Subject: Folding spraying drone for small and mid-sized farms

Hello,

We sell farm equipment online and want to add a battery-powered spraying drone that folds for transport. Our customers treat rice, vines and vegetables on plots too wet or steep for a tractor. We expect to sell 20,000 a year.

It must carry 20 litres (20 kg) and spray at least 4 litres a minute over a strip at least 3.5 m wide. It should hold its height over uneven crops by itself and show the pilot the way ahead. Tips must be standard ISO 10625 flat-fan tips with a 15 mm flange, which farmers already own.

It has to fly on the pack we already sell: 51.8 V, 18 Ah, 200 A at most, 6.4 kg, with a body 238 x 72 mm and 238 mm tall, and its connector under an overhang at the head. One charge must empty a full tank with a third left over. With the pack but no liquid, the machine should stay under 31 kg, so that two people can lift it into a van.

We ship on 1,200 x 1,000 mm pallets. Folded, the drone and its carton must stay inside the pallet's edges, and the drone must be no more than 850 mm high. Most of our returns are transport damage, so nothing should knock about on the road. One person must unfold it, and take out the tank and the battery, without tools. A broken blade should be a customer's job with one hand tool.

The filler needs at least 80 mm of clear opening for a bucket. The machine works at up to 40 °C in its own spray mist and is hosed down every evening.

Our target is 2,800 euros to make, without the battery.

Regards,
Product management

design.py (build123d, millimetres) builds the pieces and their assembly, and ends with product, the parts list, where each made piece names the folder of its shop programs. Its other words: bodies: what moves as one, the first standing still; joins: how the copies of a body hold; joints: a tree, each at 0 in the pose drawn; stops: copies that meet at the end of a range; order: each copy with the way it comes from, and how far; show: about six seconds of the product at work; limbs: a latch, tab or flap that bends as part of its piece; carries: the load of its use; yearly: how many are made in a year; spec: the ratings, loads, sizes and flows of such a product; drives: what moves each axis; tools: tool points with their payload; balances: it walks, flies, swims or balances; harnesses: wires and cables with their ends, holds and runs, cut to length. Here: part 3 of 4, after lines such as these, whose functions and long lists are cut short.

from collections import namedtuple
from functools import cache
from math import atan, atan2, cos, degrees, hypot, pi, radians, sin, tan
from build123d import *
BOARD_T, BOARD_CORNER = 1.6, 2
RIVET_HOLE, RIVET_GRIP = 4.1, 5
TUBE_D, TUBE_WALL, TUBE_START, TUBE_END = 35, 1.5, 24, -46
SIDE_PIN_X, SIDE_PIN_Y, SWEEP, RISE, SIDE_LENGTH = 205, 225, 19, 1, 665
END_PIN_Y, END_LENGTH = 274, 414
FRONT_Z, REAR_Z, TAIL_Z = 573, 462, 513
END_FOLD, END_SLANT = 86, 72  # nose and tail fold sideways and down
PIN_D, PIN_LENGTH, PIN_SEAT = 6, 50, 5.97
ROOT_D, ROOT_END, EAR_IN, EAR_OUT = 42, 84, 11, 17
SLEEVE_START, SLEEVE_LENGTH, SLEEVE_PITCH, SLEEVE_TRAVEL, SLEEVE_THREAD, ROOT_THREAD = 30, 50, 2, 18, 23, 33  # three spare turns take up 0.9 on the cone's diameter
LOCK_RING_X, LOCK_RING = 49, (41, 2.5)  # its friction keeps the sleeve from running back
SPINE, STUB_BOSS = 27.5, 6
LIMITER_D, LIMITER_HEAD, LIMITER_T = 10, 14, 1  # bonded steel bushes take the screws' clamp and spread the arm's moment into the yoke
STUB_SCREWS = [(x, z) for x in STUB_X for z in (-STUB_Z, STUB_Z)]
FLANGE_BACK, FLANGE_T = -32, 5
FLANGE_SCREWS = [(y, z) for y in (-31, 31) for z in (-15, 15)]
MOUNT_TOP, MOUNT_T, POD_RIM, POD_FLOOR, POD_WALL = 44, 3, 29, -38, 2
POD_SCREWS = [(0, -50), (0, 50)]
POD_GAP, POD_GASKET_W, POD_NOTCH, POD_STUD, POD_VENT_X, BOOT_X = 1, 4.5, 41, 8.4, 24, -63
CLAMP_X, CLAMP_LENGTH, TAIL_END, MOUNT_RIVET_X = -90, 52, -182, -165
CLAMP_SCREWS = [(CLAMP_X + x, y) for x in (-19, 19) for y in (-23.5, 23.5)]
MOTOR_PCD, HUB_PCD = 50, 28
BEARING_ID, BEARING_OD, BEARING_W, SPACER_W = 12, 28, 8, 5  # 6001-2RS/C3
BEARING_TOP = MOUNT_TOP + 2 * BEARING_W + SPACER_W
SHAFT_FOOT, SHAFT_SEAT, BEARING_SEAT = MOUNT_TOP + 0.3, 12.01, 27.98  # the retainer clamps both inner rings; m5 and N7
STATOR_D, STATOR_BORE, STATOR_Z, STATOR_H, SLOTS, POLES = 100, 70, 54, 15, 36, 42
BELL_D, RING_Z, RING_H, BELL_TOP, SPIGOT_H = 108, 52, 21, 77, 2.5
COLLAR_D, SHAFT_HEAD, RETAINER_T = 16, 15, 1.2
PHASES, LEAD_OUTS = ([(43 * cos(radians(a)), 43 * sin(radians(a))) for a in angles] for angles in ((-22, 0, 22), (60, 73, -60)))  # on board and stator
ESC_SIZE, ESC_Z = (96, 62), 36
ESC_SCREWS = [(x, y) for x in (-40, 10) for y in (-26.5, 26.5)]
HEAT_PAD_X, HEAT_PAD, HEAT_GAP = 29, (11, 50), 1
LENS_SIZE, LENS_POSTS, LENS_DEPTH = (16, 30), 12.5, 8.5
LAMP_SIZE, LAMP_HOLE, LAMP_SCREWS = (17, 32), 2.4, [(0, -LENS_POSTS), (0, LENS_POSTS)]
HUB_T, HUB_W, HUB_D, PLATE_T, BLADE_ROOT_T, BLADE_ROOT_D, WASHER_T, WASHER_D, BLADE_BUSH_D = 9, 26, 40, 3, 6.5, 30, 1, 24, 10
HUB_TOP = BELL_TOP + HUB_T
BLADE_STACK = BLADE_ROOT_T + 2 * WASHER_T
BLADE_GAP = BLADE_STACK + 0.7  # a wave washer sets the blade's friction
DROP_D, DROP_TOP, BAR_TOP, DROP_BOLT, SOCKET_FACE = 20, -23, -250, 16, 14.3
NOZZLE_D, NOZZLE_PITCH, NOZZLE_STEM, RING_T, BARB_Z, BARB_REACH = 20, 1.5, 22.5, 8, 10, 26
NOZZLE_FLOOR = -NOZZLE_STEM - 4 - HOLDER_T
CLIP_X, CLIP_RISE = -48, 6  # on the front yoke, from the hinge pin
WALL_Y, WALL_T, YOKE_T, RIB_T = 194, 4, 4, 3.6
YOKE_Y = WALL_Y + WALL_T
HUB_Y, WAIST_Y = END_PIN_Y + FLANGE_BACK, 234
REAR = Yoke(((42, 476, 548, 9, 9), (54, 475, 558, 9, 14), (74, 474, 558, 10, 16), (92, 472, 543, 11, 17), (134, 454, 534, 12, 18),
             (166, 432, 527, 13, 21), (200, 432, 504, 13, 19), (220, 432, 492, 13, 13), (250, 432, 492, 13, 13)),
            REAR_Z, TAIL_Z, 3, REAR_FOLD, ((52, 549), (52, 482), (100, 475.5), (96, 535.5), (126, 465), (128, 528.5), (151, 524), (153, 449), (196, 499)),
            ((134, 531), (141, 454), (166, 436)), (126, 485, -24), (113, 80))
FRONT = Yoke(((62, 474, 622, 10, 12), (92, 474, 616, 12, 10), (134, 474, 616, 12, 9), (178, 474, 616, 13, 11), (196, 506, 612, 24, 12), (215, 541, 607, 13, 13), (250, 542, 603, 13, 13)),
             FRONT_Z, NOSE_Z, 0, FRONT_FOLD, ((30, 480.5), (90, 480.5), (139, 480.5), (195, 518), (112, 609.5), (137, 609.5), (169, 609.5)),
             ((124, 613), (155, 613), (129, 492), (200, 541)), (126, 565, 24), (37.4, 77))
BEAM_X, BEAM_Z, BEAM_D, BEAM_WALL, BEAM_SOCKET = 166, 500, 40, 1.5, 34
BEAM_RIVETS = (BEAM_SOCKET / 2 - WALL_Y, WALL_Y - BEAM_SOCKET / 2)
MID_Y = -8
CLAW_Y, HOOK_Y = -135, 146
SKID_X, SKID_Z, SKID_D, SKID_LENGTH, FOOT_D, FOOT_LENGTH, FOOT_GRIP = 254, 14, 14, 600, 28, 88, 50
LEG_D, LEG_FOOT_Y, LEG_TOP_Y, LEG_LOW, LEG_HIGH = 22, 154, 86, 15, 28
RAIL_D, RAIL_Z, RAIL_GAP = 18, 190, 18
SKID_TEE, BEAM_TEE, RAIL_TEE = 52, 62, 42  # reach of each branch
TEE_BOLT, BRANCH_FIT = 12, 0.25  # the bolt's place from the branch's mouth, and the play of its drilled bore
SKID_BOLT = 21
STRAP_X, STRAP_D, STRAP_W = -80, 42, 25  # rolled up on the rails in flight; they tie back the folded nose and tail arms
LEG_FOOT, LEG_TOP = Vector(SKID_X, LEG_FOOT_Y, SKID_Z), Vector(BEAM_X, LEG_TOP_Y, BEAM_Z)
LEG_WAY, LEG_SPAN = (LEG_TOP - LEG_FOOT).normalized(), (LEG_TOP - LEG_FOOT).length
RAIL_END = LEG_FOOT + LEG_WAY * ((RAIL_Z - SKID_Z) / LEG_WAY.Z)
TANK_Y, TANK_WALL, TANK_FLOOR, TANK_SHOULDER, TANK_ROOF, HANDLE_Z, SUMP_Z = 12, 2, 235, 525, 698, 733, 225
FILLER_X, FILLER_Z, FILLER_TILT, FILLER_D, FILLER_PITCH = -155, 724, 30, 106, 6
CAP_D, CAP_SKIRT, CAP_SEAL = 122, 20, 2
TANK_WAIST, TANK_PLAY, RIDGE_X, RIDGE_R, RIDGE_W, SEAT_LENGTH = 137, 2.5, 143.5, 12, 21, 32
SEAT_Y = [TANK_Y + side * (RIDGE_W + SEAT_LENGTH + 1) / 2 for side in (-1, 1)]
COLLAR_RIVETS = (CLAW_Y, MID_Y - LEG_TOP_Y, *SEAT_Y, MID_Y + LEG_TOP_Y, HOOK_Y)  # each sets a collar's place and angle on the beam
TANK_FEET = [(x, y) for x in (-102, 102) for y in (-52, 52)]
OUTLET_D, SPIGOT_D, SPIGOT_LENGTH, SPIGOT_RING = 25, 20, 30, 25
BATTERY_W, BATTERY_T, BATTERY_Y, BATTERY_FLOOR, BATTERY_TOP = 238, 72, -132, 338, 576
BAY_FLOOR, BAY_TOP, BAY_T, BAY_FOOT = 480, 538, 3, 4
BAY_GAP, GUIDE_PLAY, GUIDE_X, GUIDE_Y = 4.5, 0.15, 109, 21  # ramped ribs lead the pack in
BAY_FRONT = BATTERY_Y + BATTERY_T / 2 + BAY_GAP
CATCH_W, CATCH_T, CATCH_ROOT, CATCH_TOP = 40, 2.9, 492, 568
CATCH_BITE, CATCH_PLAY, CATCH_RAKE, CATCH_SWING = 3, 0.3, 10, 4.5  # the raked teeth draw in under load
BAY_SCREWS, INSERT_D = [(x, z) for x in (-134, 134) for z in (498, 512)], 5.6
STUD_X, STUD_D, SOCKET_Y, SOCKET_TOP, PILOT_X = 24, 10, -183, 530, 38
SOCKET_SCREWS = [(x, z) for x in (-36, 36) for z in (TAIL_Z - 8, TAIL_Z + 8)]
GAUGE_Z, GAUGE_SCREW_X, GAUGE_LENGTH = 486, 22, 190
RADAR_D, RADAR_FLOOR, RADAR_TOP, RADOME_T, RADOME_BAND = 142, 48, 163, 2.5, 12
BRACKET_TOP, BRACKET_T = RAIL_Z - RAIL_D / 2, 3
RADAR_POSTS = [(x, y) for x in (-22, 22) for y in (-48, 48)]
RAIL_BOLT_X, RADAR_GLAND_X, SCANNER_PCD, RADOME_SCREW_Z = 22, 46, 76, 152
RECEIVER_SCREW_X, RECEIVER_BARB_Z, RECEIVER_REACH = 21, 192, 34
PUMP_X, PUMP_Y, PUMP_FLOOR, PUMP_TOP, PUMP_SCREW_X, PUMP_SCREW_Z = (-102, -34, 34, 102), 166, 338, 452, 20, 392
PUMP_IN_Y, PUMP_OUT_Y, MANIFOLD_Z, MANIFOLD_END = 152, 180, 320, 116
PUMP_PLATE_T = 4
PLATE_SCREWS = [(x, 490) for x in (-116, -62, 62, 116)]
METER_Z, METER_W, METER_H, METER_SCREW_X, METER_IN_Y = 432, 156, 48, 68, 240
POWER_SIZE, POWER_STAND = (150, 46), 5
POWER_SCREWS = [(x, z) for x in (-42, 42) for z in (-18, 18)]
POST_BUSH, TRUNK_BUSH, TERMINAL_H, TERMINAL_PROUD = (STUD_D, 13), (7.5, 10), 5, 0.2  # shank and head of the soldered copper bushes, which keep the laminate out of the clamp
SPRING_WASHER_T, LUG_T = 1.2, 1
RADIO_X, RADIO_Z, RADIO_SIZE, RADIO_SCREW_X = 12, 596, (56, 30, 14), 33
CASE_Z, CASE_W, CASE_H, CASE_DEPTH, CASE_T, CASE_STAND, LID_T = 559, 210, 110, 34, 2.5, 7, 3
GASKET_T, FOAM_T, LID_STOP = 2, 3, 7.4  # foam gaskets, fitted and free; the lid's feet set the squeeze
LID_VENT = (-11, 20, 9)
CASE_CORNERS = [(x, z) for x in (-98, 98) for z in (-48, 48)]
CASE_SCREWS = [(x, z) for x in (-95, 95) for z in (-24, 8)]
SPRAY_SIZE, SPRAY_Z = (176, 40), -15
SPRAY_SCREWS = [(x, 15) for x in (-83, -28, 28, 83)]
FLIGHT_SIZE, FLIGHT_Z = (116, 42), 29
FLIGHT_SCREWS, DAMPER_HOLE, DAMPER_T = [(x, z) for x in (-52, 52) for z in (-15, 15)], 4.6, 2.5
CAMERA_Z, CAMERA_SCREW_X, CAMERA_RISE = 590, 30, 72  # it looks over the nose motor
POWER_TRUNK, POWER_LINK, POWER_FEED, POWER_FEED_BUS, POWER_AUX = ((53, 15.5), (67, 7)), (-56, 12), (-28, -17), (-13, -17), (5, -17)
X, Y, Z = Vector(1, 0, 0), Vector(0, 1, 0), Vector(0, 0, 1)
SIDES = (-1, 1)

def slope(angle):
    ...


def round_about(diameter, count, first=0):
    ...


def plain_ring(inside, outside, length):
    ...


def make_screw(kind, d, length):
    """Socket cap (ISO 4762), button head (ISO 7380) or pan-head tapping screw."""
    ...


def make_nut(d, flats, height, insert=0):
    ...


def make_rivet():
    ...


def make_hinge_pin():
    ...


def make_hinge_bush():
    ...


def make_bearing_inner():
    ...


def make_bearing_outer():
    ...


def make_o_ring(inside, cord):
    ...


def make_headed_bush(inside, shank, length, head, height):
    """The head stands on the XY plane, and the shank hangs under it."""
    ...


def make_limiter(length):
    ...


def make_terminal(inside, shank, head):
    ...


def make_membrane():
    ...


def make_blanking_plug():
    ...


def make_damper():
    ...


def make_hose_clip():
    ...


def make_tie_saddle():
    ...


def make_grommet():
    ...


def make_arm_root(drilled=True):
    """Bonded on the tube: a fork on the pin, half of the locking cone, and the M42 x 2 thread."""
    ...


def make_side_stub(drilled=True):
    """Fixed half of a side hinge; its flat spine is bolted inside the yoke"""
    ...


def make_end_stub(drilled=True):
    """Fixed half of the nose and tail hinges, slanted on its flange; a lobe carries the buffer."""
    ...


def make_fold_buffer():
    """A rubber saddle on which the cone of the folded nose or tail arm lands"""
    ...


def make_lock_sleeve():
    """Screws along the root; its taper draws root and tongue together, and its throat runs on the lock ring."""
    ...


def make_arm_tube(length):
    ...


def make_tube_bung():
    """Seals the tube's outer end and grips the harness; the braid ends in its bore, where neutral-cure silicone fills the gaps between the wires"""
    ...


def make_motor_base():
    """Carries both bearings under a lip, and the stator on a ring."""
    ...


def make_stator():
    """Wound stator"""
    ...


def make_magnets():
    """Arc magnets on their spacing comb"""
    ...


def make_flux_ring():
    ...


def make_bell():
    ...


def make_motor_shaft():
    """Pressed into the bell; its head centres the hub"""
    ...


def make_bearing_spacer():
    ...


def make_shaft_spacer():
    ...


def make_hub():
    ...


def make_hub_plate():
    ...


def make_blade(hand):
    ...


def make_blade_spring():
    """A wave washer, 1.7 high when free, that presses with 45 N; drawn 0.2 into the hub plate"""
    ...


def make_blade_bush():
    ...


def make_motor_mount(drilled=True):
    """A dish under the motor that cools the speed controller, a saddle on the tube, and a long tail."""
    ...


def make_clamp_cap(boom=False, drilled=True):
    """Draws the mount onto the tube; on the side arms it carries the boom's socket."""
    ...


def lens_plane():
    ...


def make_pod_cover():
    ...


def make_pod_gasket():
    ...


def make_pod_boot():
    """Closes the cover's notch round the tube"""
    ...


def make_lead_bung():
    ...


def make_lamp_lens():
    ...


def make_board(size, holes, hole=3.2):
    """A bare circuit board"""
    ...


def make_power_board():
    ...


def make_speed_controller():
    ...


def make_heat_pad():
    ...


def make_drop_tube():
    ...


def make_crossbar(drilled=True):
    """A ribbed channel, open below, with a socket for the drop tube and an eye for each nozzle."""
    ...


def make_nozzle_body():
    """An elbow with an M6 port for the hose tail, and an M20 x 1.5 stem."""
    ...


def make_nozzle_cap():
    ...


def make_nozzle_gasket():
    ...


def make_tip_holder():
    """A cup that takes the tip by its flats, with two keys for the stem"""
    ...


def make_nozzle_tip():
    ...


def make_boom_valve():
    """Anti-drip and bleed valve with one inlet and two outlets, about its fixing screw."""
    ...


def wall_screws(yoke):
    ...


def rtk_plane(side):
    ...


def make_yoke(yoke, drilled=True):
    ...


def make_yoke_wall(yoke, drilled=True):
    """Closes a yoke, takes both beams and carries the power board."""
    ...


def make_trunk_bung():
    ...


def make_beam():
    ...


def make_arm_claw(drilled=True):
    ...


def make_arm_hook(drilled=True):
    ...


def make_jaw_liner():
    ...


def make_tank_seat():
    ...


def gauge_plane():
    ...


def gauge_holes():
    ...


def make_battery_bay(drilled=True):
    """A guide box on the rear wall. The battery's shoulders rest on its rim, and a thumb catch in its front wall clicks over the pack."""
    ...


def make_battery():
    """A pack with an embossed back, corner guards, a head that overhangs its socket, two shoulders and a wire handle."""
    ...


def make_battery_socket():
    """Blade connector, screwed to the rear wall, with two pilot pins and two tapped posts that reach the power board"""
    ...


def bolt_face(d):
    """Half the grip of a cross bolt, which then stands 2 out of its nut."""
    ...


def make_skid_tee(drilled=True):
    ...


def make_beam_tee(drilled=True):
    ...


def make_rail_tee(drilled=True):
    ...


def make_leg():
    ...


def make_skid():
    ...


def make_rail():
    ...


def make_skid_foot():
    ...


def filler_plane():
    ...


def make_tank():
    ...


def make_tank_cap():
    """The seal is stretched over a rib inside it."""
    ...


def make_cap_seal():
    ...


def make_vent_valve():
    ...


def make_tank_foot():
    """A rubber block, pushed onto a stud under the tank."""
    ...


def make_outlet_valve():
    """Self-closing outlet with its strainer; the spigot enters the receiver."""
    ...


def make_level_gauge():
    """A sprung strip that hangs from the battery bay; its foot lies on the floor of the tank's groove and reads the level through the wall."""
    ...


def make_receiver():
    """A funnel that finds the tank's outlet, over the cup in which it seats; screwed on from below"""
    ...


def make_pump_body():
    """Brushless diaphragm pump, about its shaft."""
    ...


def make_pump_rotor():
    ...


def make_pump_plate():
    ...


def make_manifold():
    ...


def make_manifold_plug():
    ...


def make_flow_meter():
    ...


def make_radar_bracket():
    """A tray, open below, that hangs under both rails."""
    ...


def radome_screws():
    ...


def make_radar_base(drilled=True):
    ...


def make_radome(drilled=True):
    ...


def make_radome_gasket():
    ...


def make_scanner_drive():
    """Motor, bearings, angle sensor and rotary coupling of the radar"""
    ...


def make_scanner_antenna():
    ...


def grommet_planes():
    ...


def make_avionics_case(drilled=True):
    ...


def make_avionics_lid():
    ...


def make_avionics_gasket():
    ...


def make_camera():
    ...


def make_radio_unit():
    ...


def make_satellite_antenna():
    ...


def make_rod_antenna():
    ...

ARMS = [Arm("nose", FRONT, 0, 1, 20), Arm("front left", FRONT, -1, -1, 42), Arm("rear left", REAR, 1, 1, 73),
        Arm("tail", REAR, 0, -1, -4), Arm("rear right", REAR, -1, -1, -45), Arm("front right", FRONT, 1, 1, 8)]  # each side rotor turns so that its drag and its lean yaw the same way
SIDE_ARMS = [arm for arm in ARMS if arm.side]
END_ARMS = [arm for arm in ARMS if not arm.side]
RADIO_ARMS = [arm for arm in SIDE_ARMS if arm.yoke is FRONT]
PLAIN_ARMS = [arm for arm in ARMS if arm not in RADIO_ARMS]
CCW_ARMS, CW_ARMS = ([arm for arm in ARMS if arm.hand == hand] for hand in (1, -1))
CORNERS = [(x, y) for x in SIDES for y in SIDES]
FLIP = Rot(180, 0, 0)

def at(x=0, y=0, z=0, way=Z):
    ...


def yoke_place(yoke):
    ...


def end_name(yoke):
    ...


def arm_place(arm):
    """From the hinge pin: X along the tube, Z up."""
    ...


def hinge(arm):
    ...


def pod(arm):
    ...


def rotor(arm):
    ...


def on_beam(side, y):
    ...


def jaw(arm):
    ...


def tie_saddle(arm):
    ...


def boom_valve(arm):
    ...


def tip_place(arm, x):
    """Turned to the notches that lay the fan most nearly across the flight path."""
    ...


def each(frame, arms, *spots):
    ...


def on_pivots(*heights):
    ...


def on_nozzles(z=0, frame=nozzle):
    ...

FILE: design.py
def corner_point(point, x, y):
    return Vector(x * point.X, MID_Y + y * point.Y, point.Z)


def leg_way(x, y):
    return Vector(x * LEG_WAY.X, y * LEG_WAY.Y, LEG_WAY.Z)


def tee_place(point, run, branch):
    return Plane(point, x_dir=run, z_dir=run.cross(branch)).location


def head_outboard(place):
    return place if Plane(place).z_dir.X * place.position.X > 0 else place * FLIP


SKID_TEES = [tee_place(corner_point(LEG_FOOT, x, y), Y * y, leg_way(x, y)) for x, y in CORNERS]
BEAM_TEES = [tee_place(corner_point(LEG_TOP, x, y), -Y * y, -leg_way(x, y)) for x, y in CORNERS]
RAIL_TEES = [tee_place(corner_point(RAIL_END, x, y), leg_way(x, y), -X * x) for x, y in CORNERS]
LEGS = [Plane(corner_point(LEG_FOOT + LEG_WAY * LEG_LOW, x, y), x_dir=Y.cross(leg_way(x, y)), z_dir=leg_way(x, y)).location for x, y in CORNERS]
SKIDS = [Plane((x * SKID_X, MID_Y - SKID_LENGTH / 2, SKID_Z), x_dir=Y.cross(leg_way(x, 1)), z_dir=Y).location for x in SIDES]
RAILS = [Plane((-y * (RAIL_END.X - RAIL_GAP), MID_Y + y * RAIL_END.Y, RAIL_Z), x_dir=Y * y, z_dir=X * y).location for y in SIDES]
LEG_BOLTS = [head_outboard(tee * Rot(0, 0, LEG_WAY.get_angle(Y)) * Pos(reach - TEE_BOLT)) for pair in zip(SKID_TEES, BEAM_TEES) for tee, reach in zip(pair, (SKID_TEE, BEAM_TEE))]
LEG_BOLTS += [tee if Plane(tee).z_dir.Y * y > 0 else tee * FLIP for tee, (_, y) in zip(RAIL_TEES, CORNERS)]
SKID_BOLTS = [head_outboard(tee * Pos(SKID_BOLT)) for tee in SKID_TEES]
RAIL_BOLTS = [tee * Rot(0, 0, LEG_WAY.get_angle(-X)) * Pos(RAIL_TEE - TEE_BOLT) for tee in RAIL_TEES]
BRACKET_BOLTS = [Pos(x * RAIL_BOLT_X, MID_Y + y * RAIL_END.Y) for x, y in CORNERS]
TANK = Pos(0, TANK_Y)
FILLER = TANK * filler_plane().location
RADAR = Pos(0, MID_Y)
SCANNER = RADAR * Pos(0, 0, RADAR_TOP - 3)
CASE = at(0, WALL_Y, CASE_Z, -Y)
HOSE_CLIP = at(CLIP_X, SPINE + (STUB_BOSS + YOKE_T) / 2, way=Y)
LENS = lens_plane().location
LAMP = LENS * Pos(0, 0, -LENS_DEPTH - BOARD_T)
ESC = Pos(0, 0, ESC_Z) * FLIP
POWER = {yoke: at(0, way * (YOKE_Y + POWER_STAND), yoke.end_z, Y * way) for yoke, way in ((REAR, -1), (FRONT, 1))}
POSTS = [POWER[REAR] * Pos(x * STUD_X, 0, BOARD_T) for x in SIDES]
TRUNK_TERMINALS = [board * Pos(x, y, BOARD_T) for board in POWER.values() for x, y in POWER_TRUNK]
RADIO = at(RADIO_X, YOKE_Y + POWER_STAND, RADIO_Z, Y)
GAUGE = gauge_plane().location


def beam_rivets(stations):
    return [at(x * (BEAM_X + BEAM_D / 2 - BEAM_WALL + RIVET_GRIP), y, BEAM_Z, X * x) for x in SIDES for y in stations]


def placed(piece, places):
    return [place * piece for place in places]

if __name__ == "__main__":
    screw, lock_nut, thin_nut, rivet = cache(make_screw), make_nut(4, 7, 3.2, 1.8), make_nut(8, 13, 4), make_rivet()
    assembly = Compound(children=[
        *placed(make_beam(), [Plane((x * BEAM_X, -WALL_Y, BEAM_Z), x_dir=X * x, z_dir=Y).location for x in SIDES]),  # Beam
        yoke_place(REAR) * make_yoke(REAR),  # Rear yoke-1
        yoke_place(FRONT) * make_yoke(FRONT),  # Front yoke-1
        yoke_place(REAR) * make_yoke_wall(REAR),  # Rear wall-1
        yoke_place(FRONT) * make_yoke_wall(FRONT),  # Front wall-1
        *placed(screw("TAPPING", 4.2, 16), [yoke_place(yoke) * at(x, WALL_Y, z, -Y) for yoke in (REAR, FRONT) for x, z in wall_screws(yoke)]),  # Wall screw
        *placed(rivet, beam_rivets(BEAM_RIVETS)),  # Beam rivet
        *placed(rivet, beam_rivets(COLLAR_RIVETS)),  # Collar rivet
        *placed(make_trunk_bung(), [at(BEAM_X, y * WALL_Y, BEAM_Z, Y * y) for y in SIDES]),  # Trunk bung
        *placed(make_arm_claw(), [on_beam(x, CLAW_Y) for x in SIDES]),  # Arm claw
        *placed(make_arm_hook(), [on_beam(x, HOOK_Y) for x in SIDES]),  # Arm hook
        *placed(make_jaw_liner(), each(jaw, SIDE_ARMS)),  # Jaw liner
        *placed(make_tank_seat(), [on_beam(x, y) * Pos(0, 0, -SEAT_LENGTH / 2) for x in SIDES for y in SEAT_Y]),  # Tank seat
        *placed(make_beam_tee(), BEAM_TEES),  # Beam tee
        *placed(make_rail_tee(), RAIL_TEES),  # Rail tee
        *placed(make_skid_tee(), SKID_TEES),  # Skid tee
        *placed(make_leg(), LEGS),  # Leg
        *placed(make_skid(), SKIDS),  # Skid
        *placed(make_rail(), RAILS),  # Rail
        *placed(plain_ring(RAIL_D, STRAP_D, STRAP_W), [at(STRAP_X, MID_Y + y * RAIL_END.Y, RAIL_Z, X) for y in SIDES]),  # Arm strap
        *placed(make_skid_foot(), [at(x * SKID_X, MID_Y + y * (SKID_LENGTH / 2 - FOOT_GRIP), SKID_Z, Y * y) for x, y in CORNERS]),  # Skid foot
        *placed(screw("ISO7380", 4, 40), [p * Pos(0, 0, bolt_face(LEG_D)) for p in LEG_BOLTS]),  # Leg bolt
        *placed(lock_nut, [p * FLIP * Pos(0, 0, bolt_face(LEG_D)) for p in LEG_BOLTS]),  # Leg nut
        *placed(screw("ISO7380", 4, 30), [p * Pos(0, 0, bolt_face(SKID_D)) for p in SKID_BOLTS]),  # Skid bolt
        *placed(lock_nut, [p * FLIP * Pos(0, 0, bolt_face(SKID_D)) for p in SKID_BOLTS]),  # Skid nut
        *placed(screw("ISO7380", 4, 35), [p * Pos(0, 0, bolt_face(RAIL_D)) for p in RAIL_BOLTS]),  # Rail bolt
        *placed(lock_nut, [p * FLIP * Pos(0, 0, bolt_face(RAIL_D)) for p in RAIL_BOLTS]),  # Rail nut

        *placed(make_side_stub(), each(hinge, SIDE_ARMS)),  # Side stub
        *placed(make_limiter(STUB_BOSS), each(hinge, SIDE_ARMS, *(at(x, SPINE + STUB_BOSS, z, Y) for x, z in STUB_SCREWS))),  # Stub bush
        *placed(screw("ISO7380", 5, 14), each(hinge, SIDE_ARMS, *(at(x, SPINE + STUB_BOSS + LIMITER_T, z, Y) for x, z in STUB_SCREWS))),  # Stub screw
        *placed(make_end_stub(), each(hinge, END_ARMS)),  # End stub
        *placed(make_fold_buffer(), each(hinge, END_ARMS)),  # Fold buffer
        *placed(make_limiter(YOKE_T), each(arm_place, END_ARMS, *(at(FLANGE_BACK - YOKE_T, y, z, -X) for y, z in FLANGE_SCREWS))),  # Flange bush
        *placed(screw("ISO7380", 5, 20), each(arm_place, END_ARMS, *(at(FLANGE_BACK + FLANGE_T, y, z, X) for y, z in FLANGE_SCREWS))),  # Flange bolt
        *placed(make_nut(5, 8, 4.7, 1.5), each(arm_place, END_ARMS, *(at(FLANGE_BACK - YOKE_T - LIMITER_T, y, z, -X) for y, z in FLANGE_SCREWS))),  # Flange nut
        *placed(make_hinge_pin(), each(hinge, ARMS, Pos(0, 0, -PIN_LENGTH / 2))),  # Hinge pin
        *placed(make_hinge_bush(), each(hinge, ARMS, at(z=EAR_OUT), at(z=-EAR_OUT, way=-Z))),  # Hinge bush
        *placed(make_arm_root(), each(hinge, ARMS)),  # Arm root
        *placed(make_o_ring(*LOCK_RING), each(hinge, ARMS, at(LOCK_RING_X, way=X))),  # Lock ring
        *placed(make_lock_sleeve(), each(hinge, ARMS, at(SLEEVE_START, way=X))),  # Lock sleeve
        *placed(make_arm_tube(SIDE_LENGTH), each(pod, SIDE_ARMS, Plane((TUBE_END, 0, 0), x_dir=-Z, z_dir=-X).location)),  # Long tube
        *placed(make_arm_tube(END_LENGTH), each(pod, END_ARMS, Plane((TUBE_END, 0, 0), x_dir=-Z, z_dir=-X).location)),  # Short tube
        *placed(make_tube_bung(), each(pod, ARMS, at(TUBE_END, way=-X))),  # Tube bung

        *placed(make_motor_mount(), each(pod, ARMS)),  # Motor mount
        *placed(rivet, each(pod, ARMS, Pos(MOUNT_RIVET_X, 0, TUBE_D / 2 - TUBE_WALL + RIVET_GRIP))),  # Mount rivet
        *placed(make_clamp_cap(), each(pod, END_ARMS)),  # Clamp cap
        *placed(make_clamp_cap(boom=True), each(pod, SIDE_ARMS)),  # Boom clamp
        *placed(screw("ISO4762", 4, 20), each(pod, ARMS, *(at(x, y, -8, -Z) for x, y in CLAMP_SCREWS))),  # Clamp screw
        *placed(make_motor_base(), each(pod, ARMS)),  # Motor base
        *placed(screw("ISO7380", 4, 12), each(pod, ARMS, *(at(x, y, MOUNT_TOP - MOUNT_T, -Z) for x, y in round_about(MOTOR_PCD, 4, 45)))),  # Motor screw
        *placed(make_stator(), each(pod, ARMS, Pos(0, 0, STATOR_Z))),  # Stator
        *placed(make_lead_bung(), each(pod, ARMS, *(Pos(x, y, MOUNT_TOP - MOUNT_T) for x, y in LEAD_OUTS))),  # Lead bung
        *placed(make_bearing_outer(), each(pod, ARMS, Pos(0, 0, BEARING_TOP - BEARING_W), Pos(0, 0, MOUNT_TOP))),  # Bearing outer
        *placed(make_bearing_inner(), each(pod, ARMS, Pos(0, 0, BEARING_TOP - BEARING_W), Pos(0, 0, MOUNT_TOP))),  # Bearing inner
        *placed(make_bearing_spacer(), each(pod, ARMS, Pos(0, 0, MOUNT_TOP + BEARING_W))),  # Bearing spacer
        *placed(make_shaft_spacer(), each(rotor, ARMS, Pos(0, 0, MOUNT_TOP + BEARING_W))),  # Shaft spacer
        *placed(make_bell(), each(rotor, ARMS)),  # Bell
        *placed(make_flux_ring(), each(rotor, ARMS, Pos(0, 0, RING_Z))),  # Flux ring
        *placed(make_magnets(), each(rotor, ARMS, Pos(0, 0, STATOR_Z))),  # Magnet set
        *placed(make_motor_shaft(), each(rotor, ARMS, Pos(0, 0, SHAFT_FOOT))),  # Motor shaft
        *placed(plain_ring(5.3, 15, RETAINER_T), each(rotor, ARMS, Pos(0, 0, MOUNT_TOP - RETAINER_T))),  # Retainer washer
        *placed(screw("ISO7380", 5, 10), each(rotor, ARMS, at(z=MOUNT_TOP - RETAINER_T, way=-Z))),  # Retainer screw
        *placed(make_hub(), each(rotor, ARMS, Pos(0, 0, BELL_TOP))),  # Hub
        *placed(screw("ISO4762", 4, 16), each(rotor, ARMS, *(Pos(x, y, HUB_TOP) for x, y in round_about(HUB_PCD, 4, 45)))),  # Hub screw
        *placed(make_blade_bush(), each(rotor, ARMS, *on_pivots(0))),  # Blade bush
        *placed(plain_ring(BLADE_BUSH_D + 0.2, WASHER_D, WASHER_T), each(rotor, ARMS, *on_pivots(0, BLADE_STACK - WASHER_T))),  # Blade washer
        *placed(make_blade_spring(), each(rotor, ARMS, *on_pivots(BLADE_STACK))),  # Blade spring
        *placed(make_blade(1), each(rotor, CCW_ARMS, *on_pivots(BLADE_STACK / 2))),  # Blade CCW
        *placed(make_blade(-1), each(rotor, CW_ARMS, *on_pivots(BLADE_STACK / 2))),  # Blade CW
        *placed(make_hub_plate(), each(rotor, ARMS, Pos(0, 0, HUB_TOP + BLADE_GAP))),  # Hub plate
        *placed(screw("ISO7380", 6, 20), each(rotor, ARMS, *on_pivots(BLADE_GAP + PLATE_T))),  # Blade bolt
        *placed(make_heat_pad(), each(pod, ARMS, Pos(HEAT_PAD_X, 0, ESC_Z)) + [RADIO * FLIP * Rot(0, 0, 90)]),  # Heat pad
        *placed(make_speed_controller(), each(pod, ARMS, ESC)),  # Speed controller
        *placed(screw("ISO7380", 3, 8), each(pod, ARMS, *(ESC * Pos(x, y, BOARD_T) for x, y in ESC_SCREWS))),  # Controller screw
        *placed(make_pod_cover(), each(pod, ARMS)),  # Pod cover
        *placed(make_pod_gasket(), each(pod, ARMS, Pos(0, 0, POD_RIM - POD_GAP))),  # Pod gasket
        *placed(make_pod_boot(), each(pod, ARMS)),  # Pod boot
        *placed(make_membrane(), each(pod, ARMS, Pos(POD_VENT_X, 0, POD_FLOOR + POD_WALL))),  # Pod vent
        *placed(make_blanking_plug(), each(pod, PLAIN_ARMS, Pos(0, 0, POD_FLOOR))),  # Pod plug
        *placed(screw("ISO4762", 3, 10), each(pod, ARMS, *(at(x, y, POD_RIM - POD_WALL, -Z) for x, y in POD_SCREWS))),  # Pod screw
        *placed(make_lamp_lens(), each(pod, ARMS, LENS)),  # Lamp lens
        *placed(make_board(LAMP_SIZE, LAMP_SCREWS, LAMP_HOLE), each(pod, ARMS, LAMP)),  # Lamp board
        *placed(screw("TAPPING", 2.2, 6.5), each(pod, ARMS, *(LAMP * at(x, y, 0, -Z) for x, y in LAMP_SCREWS))),  # Lamp screw
        *placed(make_rod_antenna(), each(pod, RADIO_ARMS, Pos(0, 0, POD_FLOOR))),  # Rod antenna
        *placed(thin_nut, each(pod, RADIO_ARMS, Pos(0, 0, POD_FLOOR + POD_WALL))),  # Antenna nut

        *placed(make_drop_tube(), each(pod, SIDE_ARMS, Pos(CLAMP_X, 0, BAR_TOP))),  # Drop tube
        *placed(screw("ISO7380", 4, 35), each(pod, SIDE_ARMS, at(CLAMP_X, SOCKET_FACE, DROP_TOP - DROP_BOLT, Y))),  # Drop bolt
        *placed(lock_nut, each(pod, SIDE_ARMS, at(CLAMP_X, -SOCKET_FACE, DROP_TOP - DROP_BOLT, -Y))),  # Drop nut
        *placed(make_crossbar(), each(pod, SIDE_ARMS, Pos(0, 0, BAR_TOP))),  # Crossbar
        *placed(make_boom_valve(), each(boom_valve, SIDE_ARMS)),  # Boom valve
        *placed(screw("ISO7380", 4, 35), each(boom_valve, SIDE_ARMS, at(y=-SOCKET_FACE, way=-Y))),  # Valve bolt
        *placed(make_nozzle_body(), on_nozzles()),  # Nozzle body
        *placed(make_nozzle_gasket(), on_nozzles(-NOZZLE_STEM - 2)),  # Nozzle gasket
        *placed(make_nozzle_tip(), on_nozzles(-NOZZLE_STEM - 2, tip_place)),  # Nozzle tip
        *placed(make_tip_holder(), on_nozzles(NOZZLE_FLOOR, tip_place)),  # Tip holder
        *placed(make_nozzle_cap(), on_nozzles()),  # Nozzle cap

        TANK * make_tank(),  # Tank-1
        FILLER * make_tank_cap(),  # Tank cap-1
        FILLER * Pos(0, 0, CAP_SEAL - FOAM_T) * make_cap_seal(),  # Cap seal-1
        FILLER * Pos(0, 0, CAP_SEAL + 3) * make_vent_valve(),  # Vent valve-1
        *placed(make_tank_foot(), [TANK * Pos(x, y, TANK_FLOOR) for x, y in TANK_FEET]),  # Tank foot
        TANK * Pos(0, 0, SUMP_Z) * make_outlet_valve(),  # Outlet valve-1
        TANK * Pos(0, 0, SUMP_Z - SPIGOT_RING) * make_o_ring(17, 2),  # Outlet ring-1
        TANK * Pos(0, 0, BRACKET_TOP) * make_receiver(),  # Receiver-1
        *placed(screw("TAPPING", 4.2, 16), [TANK * at(x * RECEIVER_SCREW_X, 0, BRACKET_TOP - BRACKET_T, -Z) for x in SIDES]),  # Receiver screw
        at(y=WALL_Y, way=-Y) * make_pump_plate(),  # Pump plate-1
        *placed(screw("ISO7380", 4, 16), [at(x, WALL_Y - PUMP_PLATE_T, z, -Y) for x, z in PLATE_SCREWS]),  # Plate screw
        *placed(plain_ring(4.3, 12, 1), [at(x, YOKE_Y, z, Y) for x, z in PLATE_SCREWS]),  # Plate washer
        *placed(lock_nut, [at(x, YOKE_Y + 1, z, Y) for x, z in PLATE_SCREWS]),  # Plate nut
        *placed(make_pump_body(), [Pos(x, PUMP_Y, PUMP_FLOOR) for x in PUMP_X]),  # Pump
        *placed(make_pump_rotor(), [Pos(x, PUMP_Y, PUMP_FLOOR) for x in PUMP_X]),  # Pump rotor
        *placed(screw("ISO7380", 4, 12), [at(x + side * PUMP_SCREW_X, WALL_Y, PUMP_SCREW_Z, Y) for x in PUMP_X for side in SIDES]),  # Pump screw
        Pos(0, PUMP_IN_Y, MANIFOLD_Z) * make_manifold(),  # Manifold-1
        *placed(make_manifold_plug(), [at(x * MANIFOLD_END, PUMP_IN_Y, MANIFOLD_Z, X * x) for x in SIDES]),  # Manifold plug
        Pos() * make_flow_meter(),  # Flow meter-1
        *placed(screw("ISO7380", 4, 12), [at(x * METER_SCREW_X, WALL_Y - PUMP_PLATE_T, METER_Z, -Y) for x in SIDES]),  # Meter screw

        Pos() * make_battery_bay(),  # Battery bay-1
        *placed(screw("ISO7380", 4, 12), [at(x, BAY_FOOT - WALL_Y - (z - BAY_FLOOR) * slope(0.6), z, Y) for x, z in BAY_SCREWS]),  # Bay screw
        *placed(make_headed_bush(4, INSERT_D, WALL_T, 8, 3), [at(x, -YOKE_Y, z, -Y) for x, z in BAY_SCREWS]),  # Bay nut
        GAUGE * make_level_gauge(),  # Level gauge-1
        *placed(screw("ISO7380", 3, 10), [on.offset(BAY_T + 0.9).location for on in gauge_holes()]),  # Gauge screw
        Pos() * make_battery(),  # Battery-1
        Pos() * make_battery_socket(),  # Battery socket-1
        *placed(screw("ISO7380", 4, 12), [at(x, -YOKE_Y, z, -Y) for x, z in SOCKET_SCREWS]),  # Socket screw
        *placed(make_power_board(), POWER.values()),  # Power board
        *placed(screw("TAPPING", 2.9, 9.5), [p * Pos(x, y, BOARD_T) for p in POWER.values() for x, y in POWER_SCREWS]),  # Power screw
        *placed(make_tie_saddle(), each(tie_saddle, SIDE_ARMS)),  # Tie saddle
        *placed(make_terminal(5.3, *POST_BUSH), POSTS),  # Post bush
        *placed(make_terminal(5, *TRUNK_BUSH), TRUNK_TERMINALS),  # Trunk terminal
        *placed(plain_ring(5.3, 11, SPRING_WASHER_T), [p * Pos(0, 0, TERMINAL_H) for p in POSTS] + [p * Pos(0, 0, TERMINAL_H + LUG_T) for p in TRUNK_TERMINALS]),  # Terminal washer
        *placed(screw("ISO7380", 5, 16), [p * Pos(0, 0, TERMINAL_H + SPRING_WASHER_T) for p in POSTS]),  # Terminal screw
        *placed(screw("ISO7380", 5, 10), [p * Pos(0, 0, TERMINAL_H + LUG_T + SPRING_WASHER_T) for p in TRUNK_TERMINALS]),  # Trunk screw

        RADAR * make_radar_bracket(),  # Radar bracket-1
        *placed(screw("ISO7380", 4, 30), [p * Pos(0, 0, RAIL_Z + RAIL_D / 2) for p in BRACKET_BOLTS]),  # Bracket bolt
        *placed(lock_nut, [p * at(z=BRACKET_TOP - BRACKET_T, way=-Z) for p in BRACKET_BOLTS]),  # Bracket nut
        RADAR * make_radar_base(),  # Radar base-1
        *placed(screw("ISO7380", 4, 12), [RADAR * Pos(x, y, BRACKET_TOP) for x, y in RADAR_POSTS]),  # Radar screw
        RADAR * make_radome(),  # Radome-1
        SCANNER * Pos(0, 0, -GASKET_T) * make_radome_gasket(),  # Radome gasket-1
        *placed(screw("TAPPING", 2.9, 9.5), [RADAR * on.location for on in radome_screws()]),  # Radome screw
        SCANNER * make_scanner_drive(),  # Scanner drive-1
        SCANNER * make_scanner_antenna(),  # Scanner antenna-1
        *placed(screw("ISO7380", 4, 10), [RADAR * Pos(x, y, RADAR_TOP) for x, y in round_about(SCANNER_PCD, 3, 60)]),  # Scanner screw

        CASE * make_avionics_case(),  # Avionics case-1
        *placed(screw("ISO7380", 4, 10), [CASE * at(x, y, -WALL_T, -Z) for x, y in CASE_SCREWS]),  # Case screw
        CASE * Pos(0, FLIGHT_Z, CASE_STAND + DAMPER_T) * make_board(FLIGHT_SIZE, FLIGHT_SCREWS, DAMPER_HOLE),  # Flight board-1
        *placed(make_damper(), [CASE * Pos(x, FLIGHT_Z + y, CASE_STAND) for x, y in FLIGHT_SCREWS]),  # Board damper
        *placed(screw("ISO7380", 3, 12), [CASE * Pos(x, FLIGHT_Z + y, CASE_STAND + BOARD_T + 2 * DAMPER_T) for x, y in FLIGHT_SCREWS]),  # Damper screw
        CASE * Pos(0, SPRAY_Z, CASE_STAND) * make_board(SPRAY_SIZE, SPRAY_SCREWS),  # Spray board-1
        *placed(screw("ISO7380", 3, 8), [CASE * Pos(x, SPRAY_Z + y, CASE_STAND + BOARD_T) for x, y in SPRAY_SCREWS]),  # Board screw
        *placed(make_grommet(), [CASE * on.location for on in grommet_planes()]),  # Grommet
        CASE * Pos(0, 0, CASE_DEPTH) * make_avionics_gasket(),  # Avionics gasket-1
        CASE * Pos(0, 0, CASE_DEPTH + GASKET_T) * make_avionics_lid(),  # Avionics lid-1
        CASE * Pos(0, 0, CASE_DEPTH + GASKET_T) * at(*LID_VENT, -Z) * make_membrane(),  # Case vent-1
        *placed(screw("TAPPING", 4.2, 16), [CASE * Pos(x, y, CASE_DEPTH + GASKET_T + LID_T) for x, y in CASE_CORNERS]),  # Lid screw
        at(0, HUB_Y, CAMERA_Z, Y) * make_camera(),  # Camera-1
        *placed(screw("ISO7380", 4, 12), [at(x * CAMERA_SCREW_X, HUB_Y - YOKE_T, CAMERA_Z, -Y) for x in SIDES]),  # Camera screw
        RADIO * make_radio_unit(),  # Radio unit-1
        *placed(screw("TAPPING", 2.9, 9.5), [RADIO * Pos(x * RADIO_SCREW_X, 0, 2) for x in SIDES]),  # Radio screw
        *placed(make_hose_clip(), each(hinge, RADIO_ARMS, HOSE_CLIP)),  # Hose clip
        *placed(make_satellite_antenna(), [rtk_plane(x).location for x in SIDES]),  # Satellite antenna
        *placed(thin_nut, [rtk_plane(x).location * at(z=-YOKE_T, way=-Z) for x in SIDES]),  # Satellite nut
    ])


# Pieces

NYLON, DIE_CAST, TUBING = "PA6-GF30", "aluminium A380", "aluminium 6061-T6"
BLACK, SLATE, BLACK_METAL, GREY_METAL = "#232428 plastic", "#30333d plastic", "#26272b paint", "#45464b paint"
ANODISED = "#26272b anodised"
MADE = {
    (NYLON, SLATE): ["Rear yoke", "Front yoke", "Rear wall", "Front wall"],
    (NYLON, BLACK): ["Arm claw", "Arm hook", "Lock sleeve", "Crossbar", "Battery bay", "Radar bracket"],
    ("PA6-GF50", BLACK): ["Blade CCW", "Blade CW"],  # stiffer, against flutter
    (TUBING, ANODISED): ["Beam", "Leg", "Rail", "Drop tube", "Tank seat"],
    (TUBING, "aluminium"): ["Bearing spacer", "Shaft spacer"],
    (DIE_CAST, BLACK_METAL): ["Side stub", "Motor mount", "Clamp cap", "Boom clamp", "Motor base", "Bell", "Radar base", "Beam tee", "Rail tee", "Skid tee"],
    (DIE_CAST, GREY_METAL): ["End stub", "Avionics case", "Avionics lid"],
    (DIE_CAST, "#c8642c paint"): ["Arm root"],
    ("aluminium 7075-T6", ANODISED): ["Hub", "Skid"],
    ("aluminium 5052-H32", ANODISED): ["Hub plate", "Pump plate"],
    ("mild steel S235", GREY_METAL): ["Flux ring"],
    ("stainless steel 303", "stainless steel"): ["Motor shaft", "Blade bush"],
    ("PC", BLACK): ["Pod cover", "Radome"],
    ("PC", "#35e04a plastic"): ["Lamp lens"],
    ("acetal (POM)", BLACK): ["Nozzle body", "Tip holder"],
    ("acetal (POM)", "#d9662b plastic"): ["Nozzle cap"],
    ("HDPE", "#ecc65e plastic"): ["Tank"],
    ("PP", BLACK): ["Tank cap", "Receiver", "Manifold", "Manifold plug"],
    ("rubber EPDM", "black rubber"): ["Skid foot", "Tank foot", "Tube bung", "Trunk bung", "Lead bung", "Pod boot", "Jaw liner", "Fold buffer"],
    ("rubber FKM", "black rubber"): ["Nozzle gasket"],
    ("foam", "black rubber"): ["Radome gasket", "Avionics gasket", "Pod gasket", "Cap seal"],  # closed-cell EPDM
    ("silicone", "grey rubber"): ["Heat pad"],  # ceramic-filled, 3 W/(m K)
    ("FR4", "green plastic"): ["Speed controller", "Lamp board", "Power board", "Flight board", "Spray board"],
}
STANDARD = {  # screws in metal threads are set with thread locker
    "ISO7380 M3x8": ["Controller screw", "Board screw"],
    "ISO7380 M3x10": ["Gauge screw"],
    "ISO7380 M3x12": ["Damper screw"],
    "ISO7380 M4x10": ["Scanner screw", "Case screw"],
    "ISO7380 M4x12": ["Motor screw", "Pump screw", "Meter screw", "Bay screw", "Socket screw", "Radar screw", "Camera screw"],
    "ISO7380 M4x16": ["Plate screw"],
    "ISO7380 M4x30": ["Skid bolt", "Bracket bolt"],
    "ISO7380 M4x35": ["Rail bolt", "Drop bolt", "Valve bolt"],
    "ISO7380 M4x40": ["Leg bolt"],
    "ISO7380 M5x10": ["Retainer screw", "Trunk screw"],
    "ISO7380 M5x14": ["Stub screw"],
    "ISO7380 M5x16": ["Terminal screw"],
    "ISO7380 M5x20": ["Flange bolt"],
    "ISO7380 M6x20": ["Blade bolt"],
    "ISO4762 M3x10": ["Pod screw"],
    "ISO4762 M4x16": ["Hub screw"],
    "ISO4762 M4x20": ["Clamp screw"],
    "TAPPING 2.2x6.5": ["Lamp screw"],
    "TAPPING 2.9x9.5": ["Power screw", "Radio screw", "Radome screw"],
    "TAPPING 4.2x16": ["Wall screw", "Lid screw", "Receiver screw"],
    "ISO10511 M4": ["Leg nut", "Skid nut", "Rail nut", "Drop nut", "Plate nut", "Bracket nut"],
    "ISO7040 M5": ["Flange nut"],
    "ISO4035 M8": ["Antenna nut", "Satellite nut"],
    "BEARING 6001": ["Bearing inner", "Bearing outer"],  # ordered as 6001-2RS/C3, since both rings are pressed
}
MOTOR_SET = "frameless brushless outrunner motor 100 x 15, 75 rpm/V, 58.8 V 2400 W"
PUMP_UNIT = "diaphragm pump with brushless motor and driver, 52 V 25 W, 1.5 L/min, 4 bar, 10 mm push-in inlet"
SCANNER_UNIT = "24 GHz scanning radar unit with brushless motor, 52 V 18 W"
MEMBRANE = "self-adhesive breather membrane 12, IP67"
UNITS = {  # as sold, material, finish, grams
    "Stator": (MOTOR_SET, "electrical steel and copper", "copper", 320),
    "Magnet set": (MOTOR_SET, "neodymium", "nickel", 62),
    "Long tube": ("roll-wrapped carbon fibre tube 35 x 32 x 595", "carbon fibre", "#2e2f33 plastic", 145),
    "Short tube": ("roll-wrapped carbon fibre tube 35 x 32 x 344", "carbon fibre", "#2e2f33 plastic", 84),
    "Hinge pin": ("hardened and ground dowel pin 6 h6 x 50", "stainless steel 420", "stainless steel", 11),
    "Hinge bush": ("flanged composite bush 6 x 8 x 8, flange 12", "mild steel strip with sintered bronze and PTFE lining", "tin-plated steel", 1.8),
    "Beam rivet": ("black aluminium blind rivet 4 mm, grip 5", "aluminium AlMg3.5", BLACK_METAL, 0.8),
    "Collar rivet": ("black aluminium blind rivet 4 mm, grip 5", "aluminium AlMg3.5", BLACK_METAL, 0.8),
    "Mount rivet": ("black stainless blind rivet 4 mm, grip 5", "stainless steel 316", BLACK_METAL, 1.3),
    "Stub bush": ("headed compression limiter M5, 10 x 6, head 14", "stainless steel 303", "blackened steel", 3.7),
    "Flange bush": ("headed compression limiter M5, 10 x 4, head 14", "stainless steel 303", "blackened steel", 2.9),
    "Bay nut": ("headed knurled press-in insert M4, 5.6 x 4, head 8 x 3", "brass", "brass", 1.3),
    "Plate washer": ("large washer ISO 7093 M4, 4.3 x 12 x 1", "stainless steel 304", "stainless steel", 0.8),
    "Post bush": ("solder-in power bush for M5, 10 x 1.8, head 13 x 5, 200 A", "copper", "tin-plated steel", 6),
    "Trunk terminal": ("solder-in power terminal M5, 7.5 x 1.8, head 10 x 5, 130 A", "brass", "tin-plated steel", 3),
    "Terminal washer": ("conical contact washer DIN 6796 M5, 5.3 x 11 x 1.2", "stainless steel 301", "stainless steel", 0.7),
    "Retainer washer": ("large washer ISO 7093 M5, 5.3 x 15 x 1.2", "stainless steel 304", "stainless steel", 1.5),
    "Blade washer": ("ptfe washer 10.2 x 24 x 1", "PTFE", "white plastic", 0.8),
    "Blade spring": ("two-wave spring washer 10.5 x 24 x 0.3, free height 1.7", "stainless steel 301", "stainless steel", 0.9),
    "Grommet": ("rubber grommet for an 8 mm hole, 8 x 5, 2.5 mm panel", "rubber", "black rubber", 0.4),
    "Pod plug": ("rubber blanking grommet for an 8.4 mm hole, 2 mm panel", "rubber", "black rubber", 0.5),
    "Pod vent": (MEMBRANE, "PET", "white plastic", 0.05),
    "Case vent": (MEMBRANE, "PET", "white plastic", 0.05),
    "Board damper": ("silicone damping grommet with sleeve, M3, 7 x 6.6, 30 Shore A", "silicone", "grey rubber", 0.3),

    "Hose clip": ("self-adhesive nylon clip for 8 mm hose", "PA66", BLACK, 1),
    "Tie saddle": ("nylon cable tie mount 14 x 12 x 9.5, for 4.8 mm ties", "PA66", BLACK, 1),
    "Arm strap": ("back-to-back hook-and-loop strap 25 x 550 x 2, self-adhesive at one end", "PA66", BLACK, 10),
    "Boom valve": ("anti-drip check valve with bleed, tee, 8 mm hose, brass M4 insert", "PP", BLACK, 26),
    "Nozzle tip": ("flat-fan spray tip 110-015, ISO 10625", "acetal (POM)", "green plastic", 1.5),
    "Vent valve": ("weld-in umbrella breather valve 16, 6 mm bore, opens at 2 mbar", "PP", "grey plastic", 1),
    "Outlet valve": ("weld-in self-closing tank outlet valve 25 mm with strainer", "HDPE", "grey plastic", 35),
    "Level gauge": ("non-contact capacitive level sensor on a spring strip, 4 mm preload, CAN, 52 V 0.5 W, IP67", "PA66", BLACK, 30),
    "Pump": (PUMP_UNIT, "PP", BLACK, 240),
    "Pump rotor": (PUMP_UNIT, "steel", "steel", 70),
    "Flow meter": ("four-channel electromagnetic flow meter, 5 V 1 W", "PP", BLACK, 260),
    "Battery": ("lithium flight battery 14S 51.8 V 18 Ah, 200 A, with switch, fuse, protection board, thermistor and CAN report", "aluminium", "#85867c paint", 6400),
    "Battery socket": ("blade battery connector, 2 poles and 2 data contacts, 60 V 200 A", "copper and PBT-GF30 V0", BLACK, 110),
    "Scanner drive": (SCANNER_UNIT, "aluminium", "aluminium", 210),
    "Scanner antenna": (SCANNER_UNIT, "FR4", "green plastic", 150),
    "Camera": ("FPV network camera 98 degrees with two spotlights and stand, 5 V 3 W", "PC", BLACK, 90),
    "Radio unit": ("control and video link, air unit, 2.4 and 5.8 GHz, 26 dBm, two diversity ports, 52 V 15 W, two current-limited 5 V 1 A outputs", "aluminium", GREY_METAL, 45),
    "Satellite antenna": ("GNSS helix antenna, M8 stud", "ASA", SLATE, 32),
    "Rod antenna": ("2.4 and 5.8 GHz rod antenna, M8 stud", "ASA", BLACK, 12),
}


def thread(d, pitch, start, way, length, male=False):
    return {"male": male, "d": d, "pitch": pitch, "from": list(Vector(start)), "to": list(Vector(start) + way * length)}


THREADS = {
    "Arm root": [thread(ROOT_D, SLEEVE_PITCH, (ROOT_END, 0, 0), -X, ROOT_THREAD, True)],
    "Lock sleeve": [thread(ROOT_D, SLEEVE_PITCH, (0, 0, SLEEVE_LENGTH), -Z, SLEEVE_THREAD)],
    "Nozzle body": [thread(NOZZLE_D, NOZZLE_PITCH, (0, 0, -NOZZLE_STEM), Z, NOZZLE_STEM - RING_T + 2, True)],
    "Nozzle cap": [thread(NOZZLE_D, NOZZLE_PITCH, (0, 0, -RING_T), -Z, -NOZZLE_FLOOR - RING_T - 3)],
    "Boom valve": [thread(4, 0.7, (0, SOCKET_FACE, 0), Y, 8)],
    "Pump": [thread(4, 0.7, (x * PUMP_SCREW_X, WALL_Y - PUMP_PLATE_T - PUMP_Y, PUMP_SCREW_Z - PUMP_FLOOR), -Y, 10) for x in SIDES],
    "Flow meter": [thread(4, 0.7, (x * METER_SCREW_X, WALL_Y, METER_Z), Y, 9) for x in SIDES],
    "Battery socket": [thread(5, 0.8, (x * STUD_X, -YOKE_Y - POWER_STAND, TAIL_Z), Y, 12) for x in SIDES] + [thread(4, 0.7, (x, -WALL_Y, z), Y, 10) for x, z in SOCKET_SCREWS],
    "Trunk terminal": [thread(5, 0.8, (0, 0, TERMINAL_H), -Z, TERMINAL_H + BOARD_T + TERMINAL_PROUD)],
    "Bay nut": [thread(4, 0.7, (0, 0, -WALL_T), Z, WALL_T + 3)],
    "Level gauge": [thread(3, 0.5, (x * GAUGE_SCREW_X, 0, 0), Z, 7) for x in SIDES],
    "Scanner drive": [thread(4, 0.7, (x, y, 0), -Z, 8) for x, y in round_about(SCANNER_PCD, 3, 60)],
    "Camera": [thread(4, 0.7, (x * CAMERA_SCREW_X, 0, 0), Z, 9) for x in SIDES],
    "Satellite antenna": [thread(8, 1.25, (0, 0, 0), -Z, 10, True)],
    "Rod antenna": [thread(8, 1.25, (0, 0, 0), Z, 8, True)],
}


def pieces():
    listed = {name: {"folder": name.lower().replace(" ", "_"), "material": material, "finish": finish} for (material, finish), names in MADE.items() for name in names}
    listed |= {name: {"bought": size, "finish": "stainless steel"} for size, names in STANDARD.items() for name in names}
    listed |= {name: dict(zip(("bought", "material", "finish", "grams"), unit)) for name, unit in UNITS.items()}
    listed["Outlet ring"] = {"bought": "ORING 17x2", "material": "rubber FKM"}
    listed["Lock ring"] = {"bought": "ORING 41x2.5", "material": "rubber NBR"}
    listed["Blade spring"]["flexible"] = True
    for name in ("Beam rivet", "Collar rivet", "Mount rivet"):
        listed[name]["set"] = True
    for name, threads in THREADS.items():
        listed[name]["threads"] = threads
    return listed


# Copies, bodies and joins

ON_ARMS = {  # pieces that not every arm carries once: on which arms, and how many on each
    **dict.fromkeys(["Side stub", "Long tube", "Boom clamp", "Drop tube", "Drop bolt", "Drop nut", "Crossbar", "Boom valve", "Valve bolt", "Jaw liner", "Tie saddle"], (SIDE_ARMS, 1)),
    **dict.fromkeys(["Nozzle body", "Nozzle gasket", "Nozzle tip", "Tip holder", "Nozzle cap"], (SIDE_ARMS, 2)),
    **dict.fromkeys(["End stub", "Fold buffer", "Short tube", "Clamp cap"], (END_ARMS, 1)),
    **dict.fromkeys(["Flange bush", "Flange bolt", "Flange nut"], (END_ARMS, 4)),
    **dict.fromkeys(["Rod antenna", "Antenna nut", "Hose clip"], (RADIO_ARMS, 1)),
    **dict.fromkeys(["Hinge bush", "Bearing outer", "Bearing inner", "Blade bush", "Blade spring", "Blade bolt", "Pod screw", "Lamp screw"], (ARMS, 2)),
    **dict.fromkeys(["Clamp screw", "Motor screw", "Hub screw", "Blade washer", "Controller screw"], (ARMS, 4)),
    "Stub bush": (SIDE_ARMS, 4), "Stub screw": (SIDE_ARMS, 4), "Lead bung": (ARMS, 3), "Pod plug": (PLAIN_ARMS, 1), "Blade CCW": (CCW_ARMS, 2), "Blade CW": (CW_ARMS, 2),
}
STUB, TUBE, CLAMP, BLADE = ("Side stub", "End stub"), ("Long tube", "Short tube"), ("Boom clamp", "Clamp cap"), ("Blade CCW", "Blade CW")


def some(piece, count=1, batch=0):
    return [f"{piece}-{batch * count + k + 1}" for k in range(count)]


def of(arm, *names):
    """The copies of these pieces that one arm carries."""
    return [copy for name in names for arms, count in [ON_ARMS.get(name, (ARMS, 1))] if arm in arms for copy in some(name, count, arms.index(arm))]


def bodies():
    listed = {"frame": []}
    for arm in ARMS:
        listed[f"{arm.name} arm"] = of(arm, "Arm root", "Hinge bush", *TUBE, "Tube bung", "Motor mount", "Mount rivet", *CLAMP, "Clamp screw", "Motor base", "Motor screw", "Stator", "Bearing outer",
                                       "Bearing spacer", "Heat pad", "Speed controller", "Controller screw", "Pod cover", "Pod screw", "Lamp lens", "Lamp board", "Lamp screw", "Rod antenna",
                                       "Lock ring", "Lead bung", "Pod gasket", "Pod boot", "Pod vent", "Pod plug",
                                       "Antenna nut", "Drop tube", "Drop bolt", "Drop nut", "Crossbar", "Boom valve", "Valve bolt", "Nozzle body", "Nozzle gasket", "Nozzle tip", "Tip holder", "Nozzle cap")
        listed[f"{arm.name} sleeve"] = of(arm, "Lock sleeve")
        listed[f"{arm.name} rotor"] = of(arm, "Bell", "Flux ring", "Magnet set", "Motor shaft", "Bearing inner", "Retainer washer", "Retainer screw", "Hub", "Hub screw", "Blade bush",
                                         "Blade washer", "Blade spring", "Hub plate", "Blade bolt", "Shaft spacer")
        listed |= {f"{arm.name} blade {k + 1}": [blade] for k, blade in enumerate(of(arm, *BLADE))}
    listed |= {f"pump {k + 1}": [copy] for k, copy in enumerate(some("Pump rotor", 4))}
    return listed | {"radar": ["Scanner antenna-1"], "battery": ["Battery-1"], "cap": ["Tank cap-1", "Cap seal-1", "Vent valve-1"],
                     "tank": ["Tank-1", "Outlet valve-1", "Outlet ring-1", *some("Tank foot", 4)]}


def joins():
    listed = []
    for arm in ARMS:
        for first, second, how in ((("Hinge pin",), STUB, "press"), (("Hinge bush",), ("Arm root",), "press"), (TUBE, ("Arm root",), "glue"), (("Motor mount", *CLAMP), TUBE, "clamp"),
                                   (("Bearing outer",), ("Motor base",), "press"), (("Bearing inner", "Bell"), ("Motor shaft",), "press"), (("Stator",), ("Motor base",), "glue"),
                                   (("Bell", "Magnet set"), ("Flux ring",), "glue"), (("Lamp lens",), ("Pod cover",), "weld"), (("Heat pad",), ("Motor mount",), "glue"),
                                   (("Tube bung", "Pod boot"), TUBE, "press"), (("Lead bung",), ("Motor mount",), "press"), (("Pod vent",), ("Pod cover",), "glue"),
                                   (("Pod gasket",), ("Motor mount",), "glue"), (("Fold buffer",), ("End stub",), "glue")):
            listed += [[a, b, how] for a in of(arm, *first) for b in of(arm, *second)]
        listed += [[bush, f"{end_name(arm.yoke)} yoke-1", "glue"] for bush in of(arm, "Stub bush", "Flange bush")]
    for k, beam in enumerate(some("Beam", 2)):
        listed += [[copy, beam, "glue"] for copy in ["Rear wall-1", "Front wall-1", *some("Arm claw", 1, k), *some("Arm hook", 1, k), *some("Tank seat", 2, k), *some("Beam tee", 2, k)]]
        listed += [[foot, f"Skid-{k + 1}", "press"] for foot in some("Skid foot", 2, k)]
    listed += [[tee, leg, "glue"] for tee, leg in zip(some("Rail tee", 4), some("Leg", 4))]
    listed += [[strap, rail, "glue"] for strap, rail in zip(some("Arm strap", 2), some("Rail", 2))]
    listed += [[*of(arm, "Jaw liner"), f"Arm {'claw' if arm.yoke is FRONT else 'hook'}-{1 + (jaw(arm).position.X > 0)}", "glue"] for arm in SIDE_ARMS]
    listed += [[*of(arm, "Tie saddle"), f"{end_name(arm.yoke)} wall-1", "glue"] for arm in SIDE_ARMS]
    listed += [["Manifold-1", pump, "press"] for pump in some("Pump", 4)]  # held and sealed by the collets and O-rings of the push-in inlets
    listed += [[plug, "Manifold-1", "weld"] for plug in some("Manifold plug", 2)]
    listed += [[bung, wall, "press"] for bung, wall in zip(some("Trunk bung", 2), ("Rear wall-1", "Front wall-1"))]
    listed += [[copy, "Tank-1", "press"] for copy in some("Tank foot", 4)] + [[clip, "Front yoke-1", "glue"] for clip in some("Hose clip", 2)]
    listed += [[copy, f"Power board-{k + 1}", "solder"] for k in (0, 1) for copy in some("Trunk terminal", 2, k)] + [[copy, "Power board-1", "solder"] for copy in some("Post bush", 2)]
    listed += [[insert, "Rear wall-1", "press"] for insert in some("Bay nut", 4)]
    listed += [["Heat pad-7", "Avionics case-1", "glue"]]
    return listed + [["Outlet valve-1", "Tank-1", "weld"], ["Case vent-1", "Avionics lid-1", "glue"], ["Vent valve-1", "Tank cap-1", "weld"], ["Cap seal-1", "Tank cap-1", "press"]]


# Motion

BLADE_FOLD = 115
UNLOCKED = 360 * SLEEVE_TRAVEL / SLEEVE_PITCH
REAR_STOW = 28  # the rear blades trail this far outboard, to pass under the front arms
RPM = 6


def axis_of(place, way=Z):
    return {"at": list(place.position), "axis": list(toward(place, way))}


def toward(place, way):
    return (place * Pos(way)).position - place.position


def stowed(arm, turns=0):
    """Sleeve undone, hub across the arm and both blades laid back along it."""
    angle = 90 - arm.blade - (arm.side * REAR_STOW if arm.yoke is REAR else 0)
    return {f"{arm.name} rotor": angle + 360 * arm.hand * turns, f"{arm.name} blade 1": 90, f"{arm.name} blade 2": -90, f"{arm.name} sleeve": UNLOCKED}


def folded(arm):
    return {f"{arm.name} fold": arm.yoke.fold if arm.side else END_FOLD}


def joints():
    listed = []
    for arm in ARMS:
        name, before = arm.name, stowed(arm)
        if arm in RADIO_ARMS:  # the rear arm of that side folds first
            behind = next(other for other in SIDE_ARMS if other.yoke is REAR and other.side == -arm.side)
            before |= stowed(behind) | folded(behind)
        listed += [{"name": f"{name} fold", "type": "hinge", "on": "frame", "moves": f"{name} arm", **axis_of(hinge(arm), -Z), "range": [0, *folded(arm).values()],
                    "after": before, "holds_by": of(arm, "Lock sleeve", *STUB)},
                   {"name": f"{name} sleeve", "type": "screw", "on": f"{name} arm", "moves": f"{name} sleeve", **axis_of(hinge(arm) * Pos(ROOT_END - 15), X), "pitch": SLEEVE_PITCH,
                    "range": [0, 360 * ROOT_THREAD / SLEEVE_PITCH], "comes_out": True},
                   {"name": f"{name} rotor", "type": "hinge", "on": f"{name} arm", "moves": f"{name} rotor", **axis_of(pod(arm) * Pos(0, 0, STATOR_Z))}]
        for k, (pivot, blade) in enumerate(zip(on_pivots(BLADE_STACK / 2), of(arm, *BLADE))):
            listed.append({"name": f"{name} blade {k + 1}", "type": "hinge", "on": f"{name} rotor", "moves": f"{name} blade {k + 1}", **axis_of(rotor(arm) * pivot),
                           "range": [-BLADE_FOLD, BLADE_FOLD], "holds_by": [of(arm, "Blade washer")[2 * k + 1], blade]})
    listed += [{"name": f"pump {k + 1}", "type": "hinge", "on": "frame", "moves": f"pump {k + 1}", **axis_of(Pos(x, PUMP_Y, PUMP_FLOOR + 64))} for k, x in enumerate(PUMP_X)]
    return listed + [
        {"name": "radar", "type": "hinge", "on": "frame", "moves": "radar", **axis_of(SCANNER * Pos(0, 0, -20))},
        {"name": "tank", "type": "slide", "on": "frame", "moves": "tank", **axis_of(TANK * Pos(0, 0, TANK_SHOULDER)), "range": [0, 450], "comes_out": True},
        {"name": "battery", "type": "slide", "on": "frame", "moves": "battery", **axis_of(Pos(0, BATTERY_Y, BAY_TOP)), "range": [0, 240], "comes_out": True,
         "after": {"battery catch": CATCH_SWING}, "holds_by": "hand"},
        {"name": "cap", "type": "screw", "on": "tank", "moves": "cap", **axis_of(FILLER), "pitch": FILLER_PITCH, "range": [0, 1260], "comes_out": True}]


def limbs():
    box = [[-CATCH_W / 2 - 2, BAY_FRONT - BAY_GAP - CATCH_BITE - 1, CATCH_ROOT + 1], [CATCH_W / 2 + 2, BAY_FRONT + BAY_T + 2, CATCH_TOP + 1]]
    return [{"name": "battery catch", "of": "Battery bay-1", "box": box, **axis_of(Pos(0, BAY_FRONT + 2.5, CATCH_ROOT + 1), -X), "range": [0, CATCH_SWING]}]


def stops():
    """Where each folded arm comes to rest."""
    return [{"joint": joint, "at": angle, "between": of(arm, "Long tube", "Jaw liner") or of(arm, "Arm root", "Fold buffer")} for arm in ARMS for joint, angle in folded(arm).items()]


def drives():
    listed = [{"joint": f"{arm.name} rotor", "by": of(arm, "Stator", "Magnet set"), "rated": 3, "peak": 5.5, "speed": 3400 * RPM} for arm in ARMS]
    listed += [{"joint": f"pump {k}", "by": [f"Pump-{k}", f"Pump rotor-{k}"], "rated": 0.06, "peak": 0.15, "speed": 3000 * RPM} for k in (1, 2, 3, 4)]
    return listed + [{"joint": "radar", "by": ["Scanner drive-1", "Scanner antenna-1"], "rated": 0.03, "peak": 0.08, "speed": 900 * RPM}]


def show():
    flying = {f"{arm.name} rotor": 360 * 5 * arm.hand for arm in ARMS} | {f"pump {k}": 1800 for k in (1, 2, 3, 4)} | {"radar": 720}
    first, last = ({joint: angle for arm in ARMS if (arm in RADIO_ARMS) == late for joint, angle in folded(arm).items()} for late in (False, True))
    ready = {joint: value for arm in ARMS for joint, value in stowed(arm, 5).items()}
    spread = dict.fromkeys(ready, 0) | flying
    return [{"move": flying, "seconds": 3.5, "steady": True},
            *({"move": move, "seconds": 0.7} for move in (ready, first, last, dict.fromkeys(last, 0), dict.fromkeys(first, 0), spread))]


# Order of assembly

def put(copies, way=None, travel=40):
    copies = [copies] if isinstance(copies, str) else copies
    return {"put": copies} if way is None else {"put": copies, "from": list(way), "travel": travel}


def group(name, steps):
    return {"group": name, "steps": [step for step in steps if step.get("put") != []]}
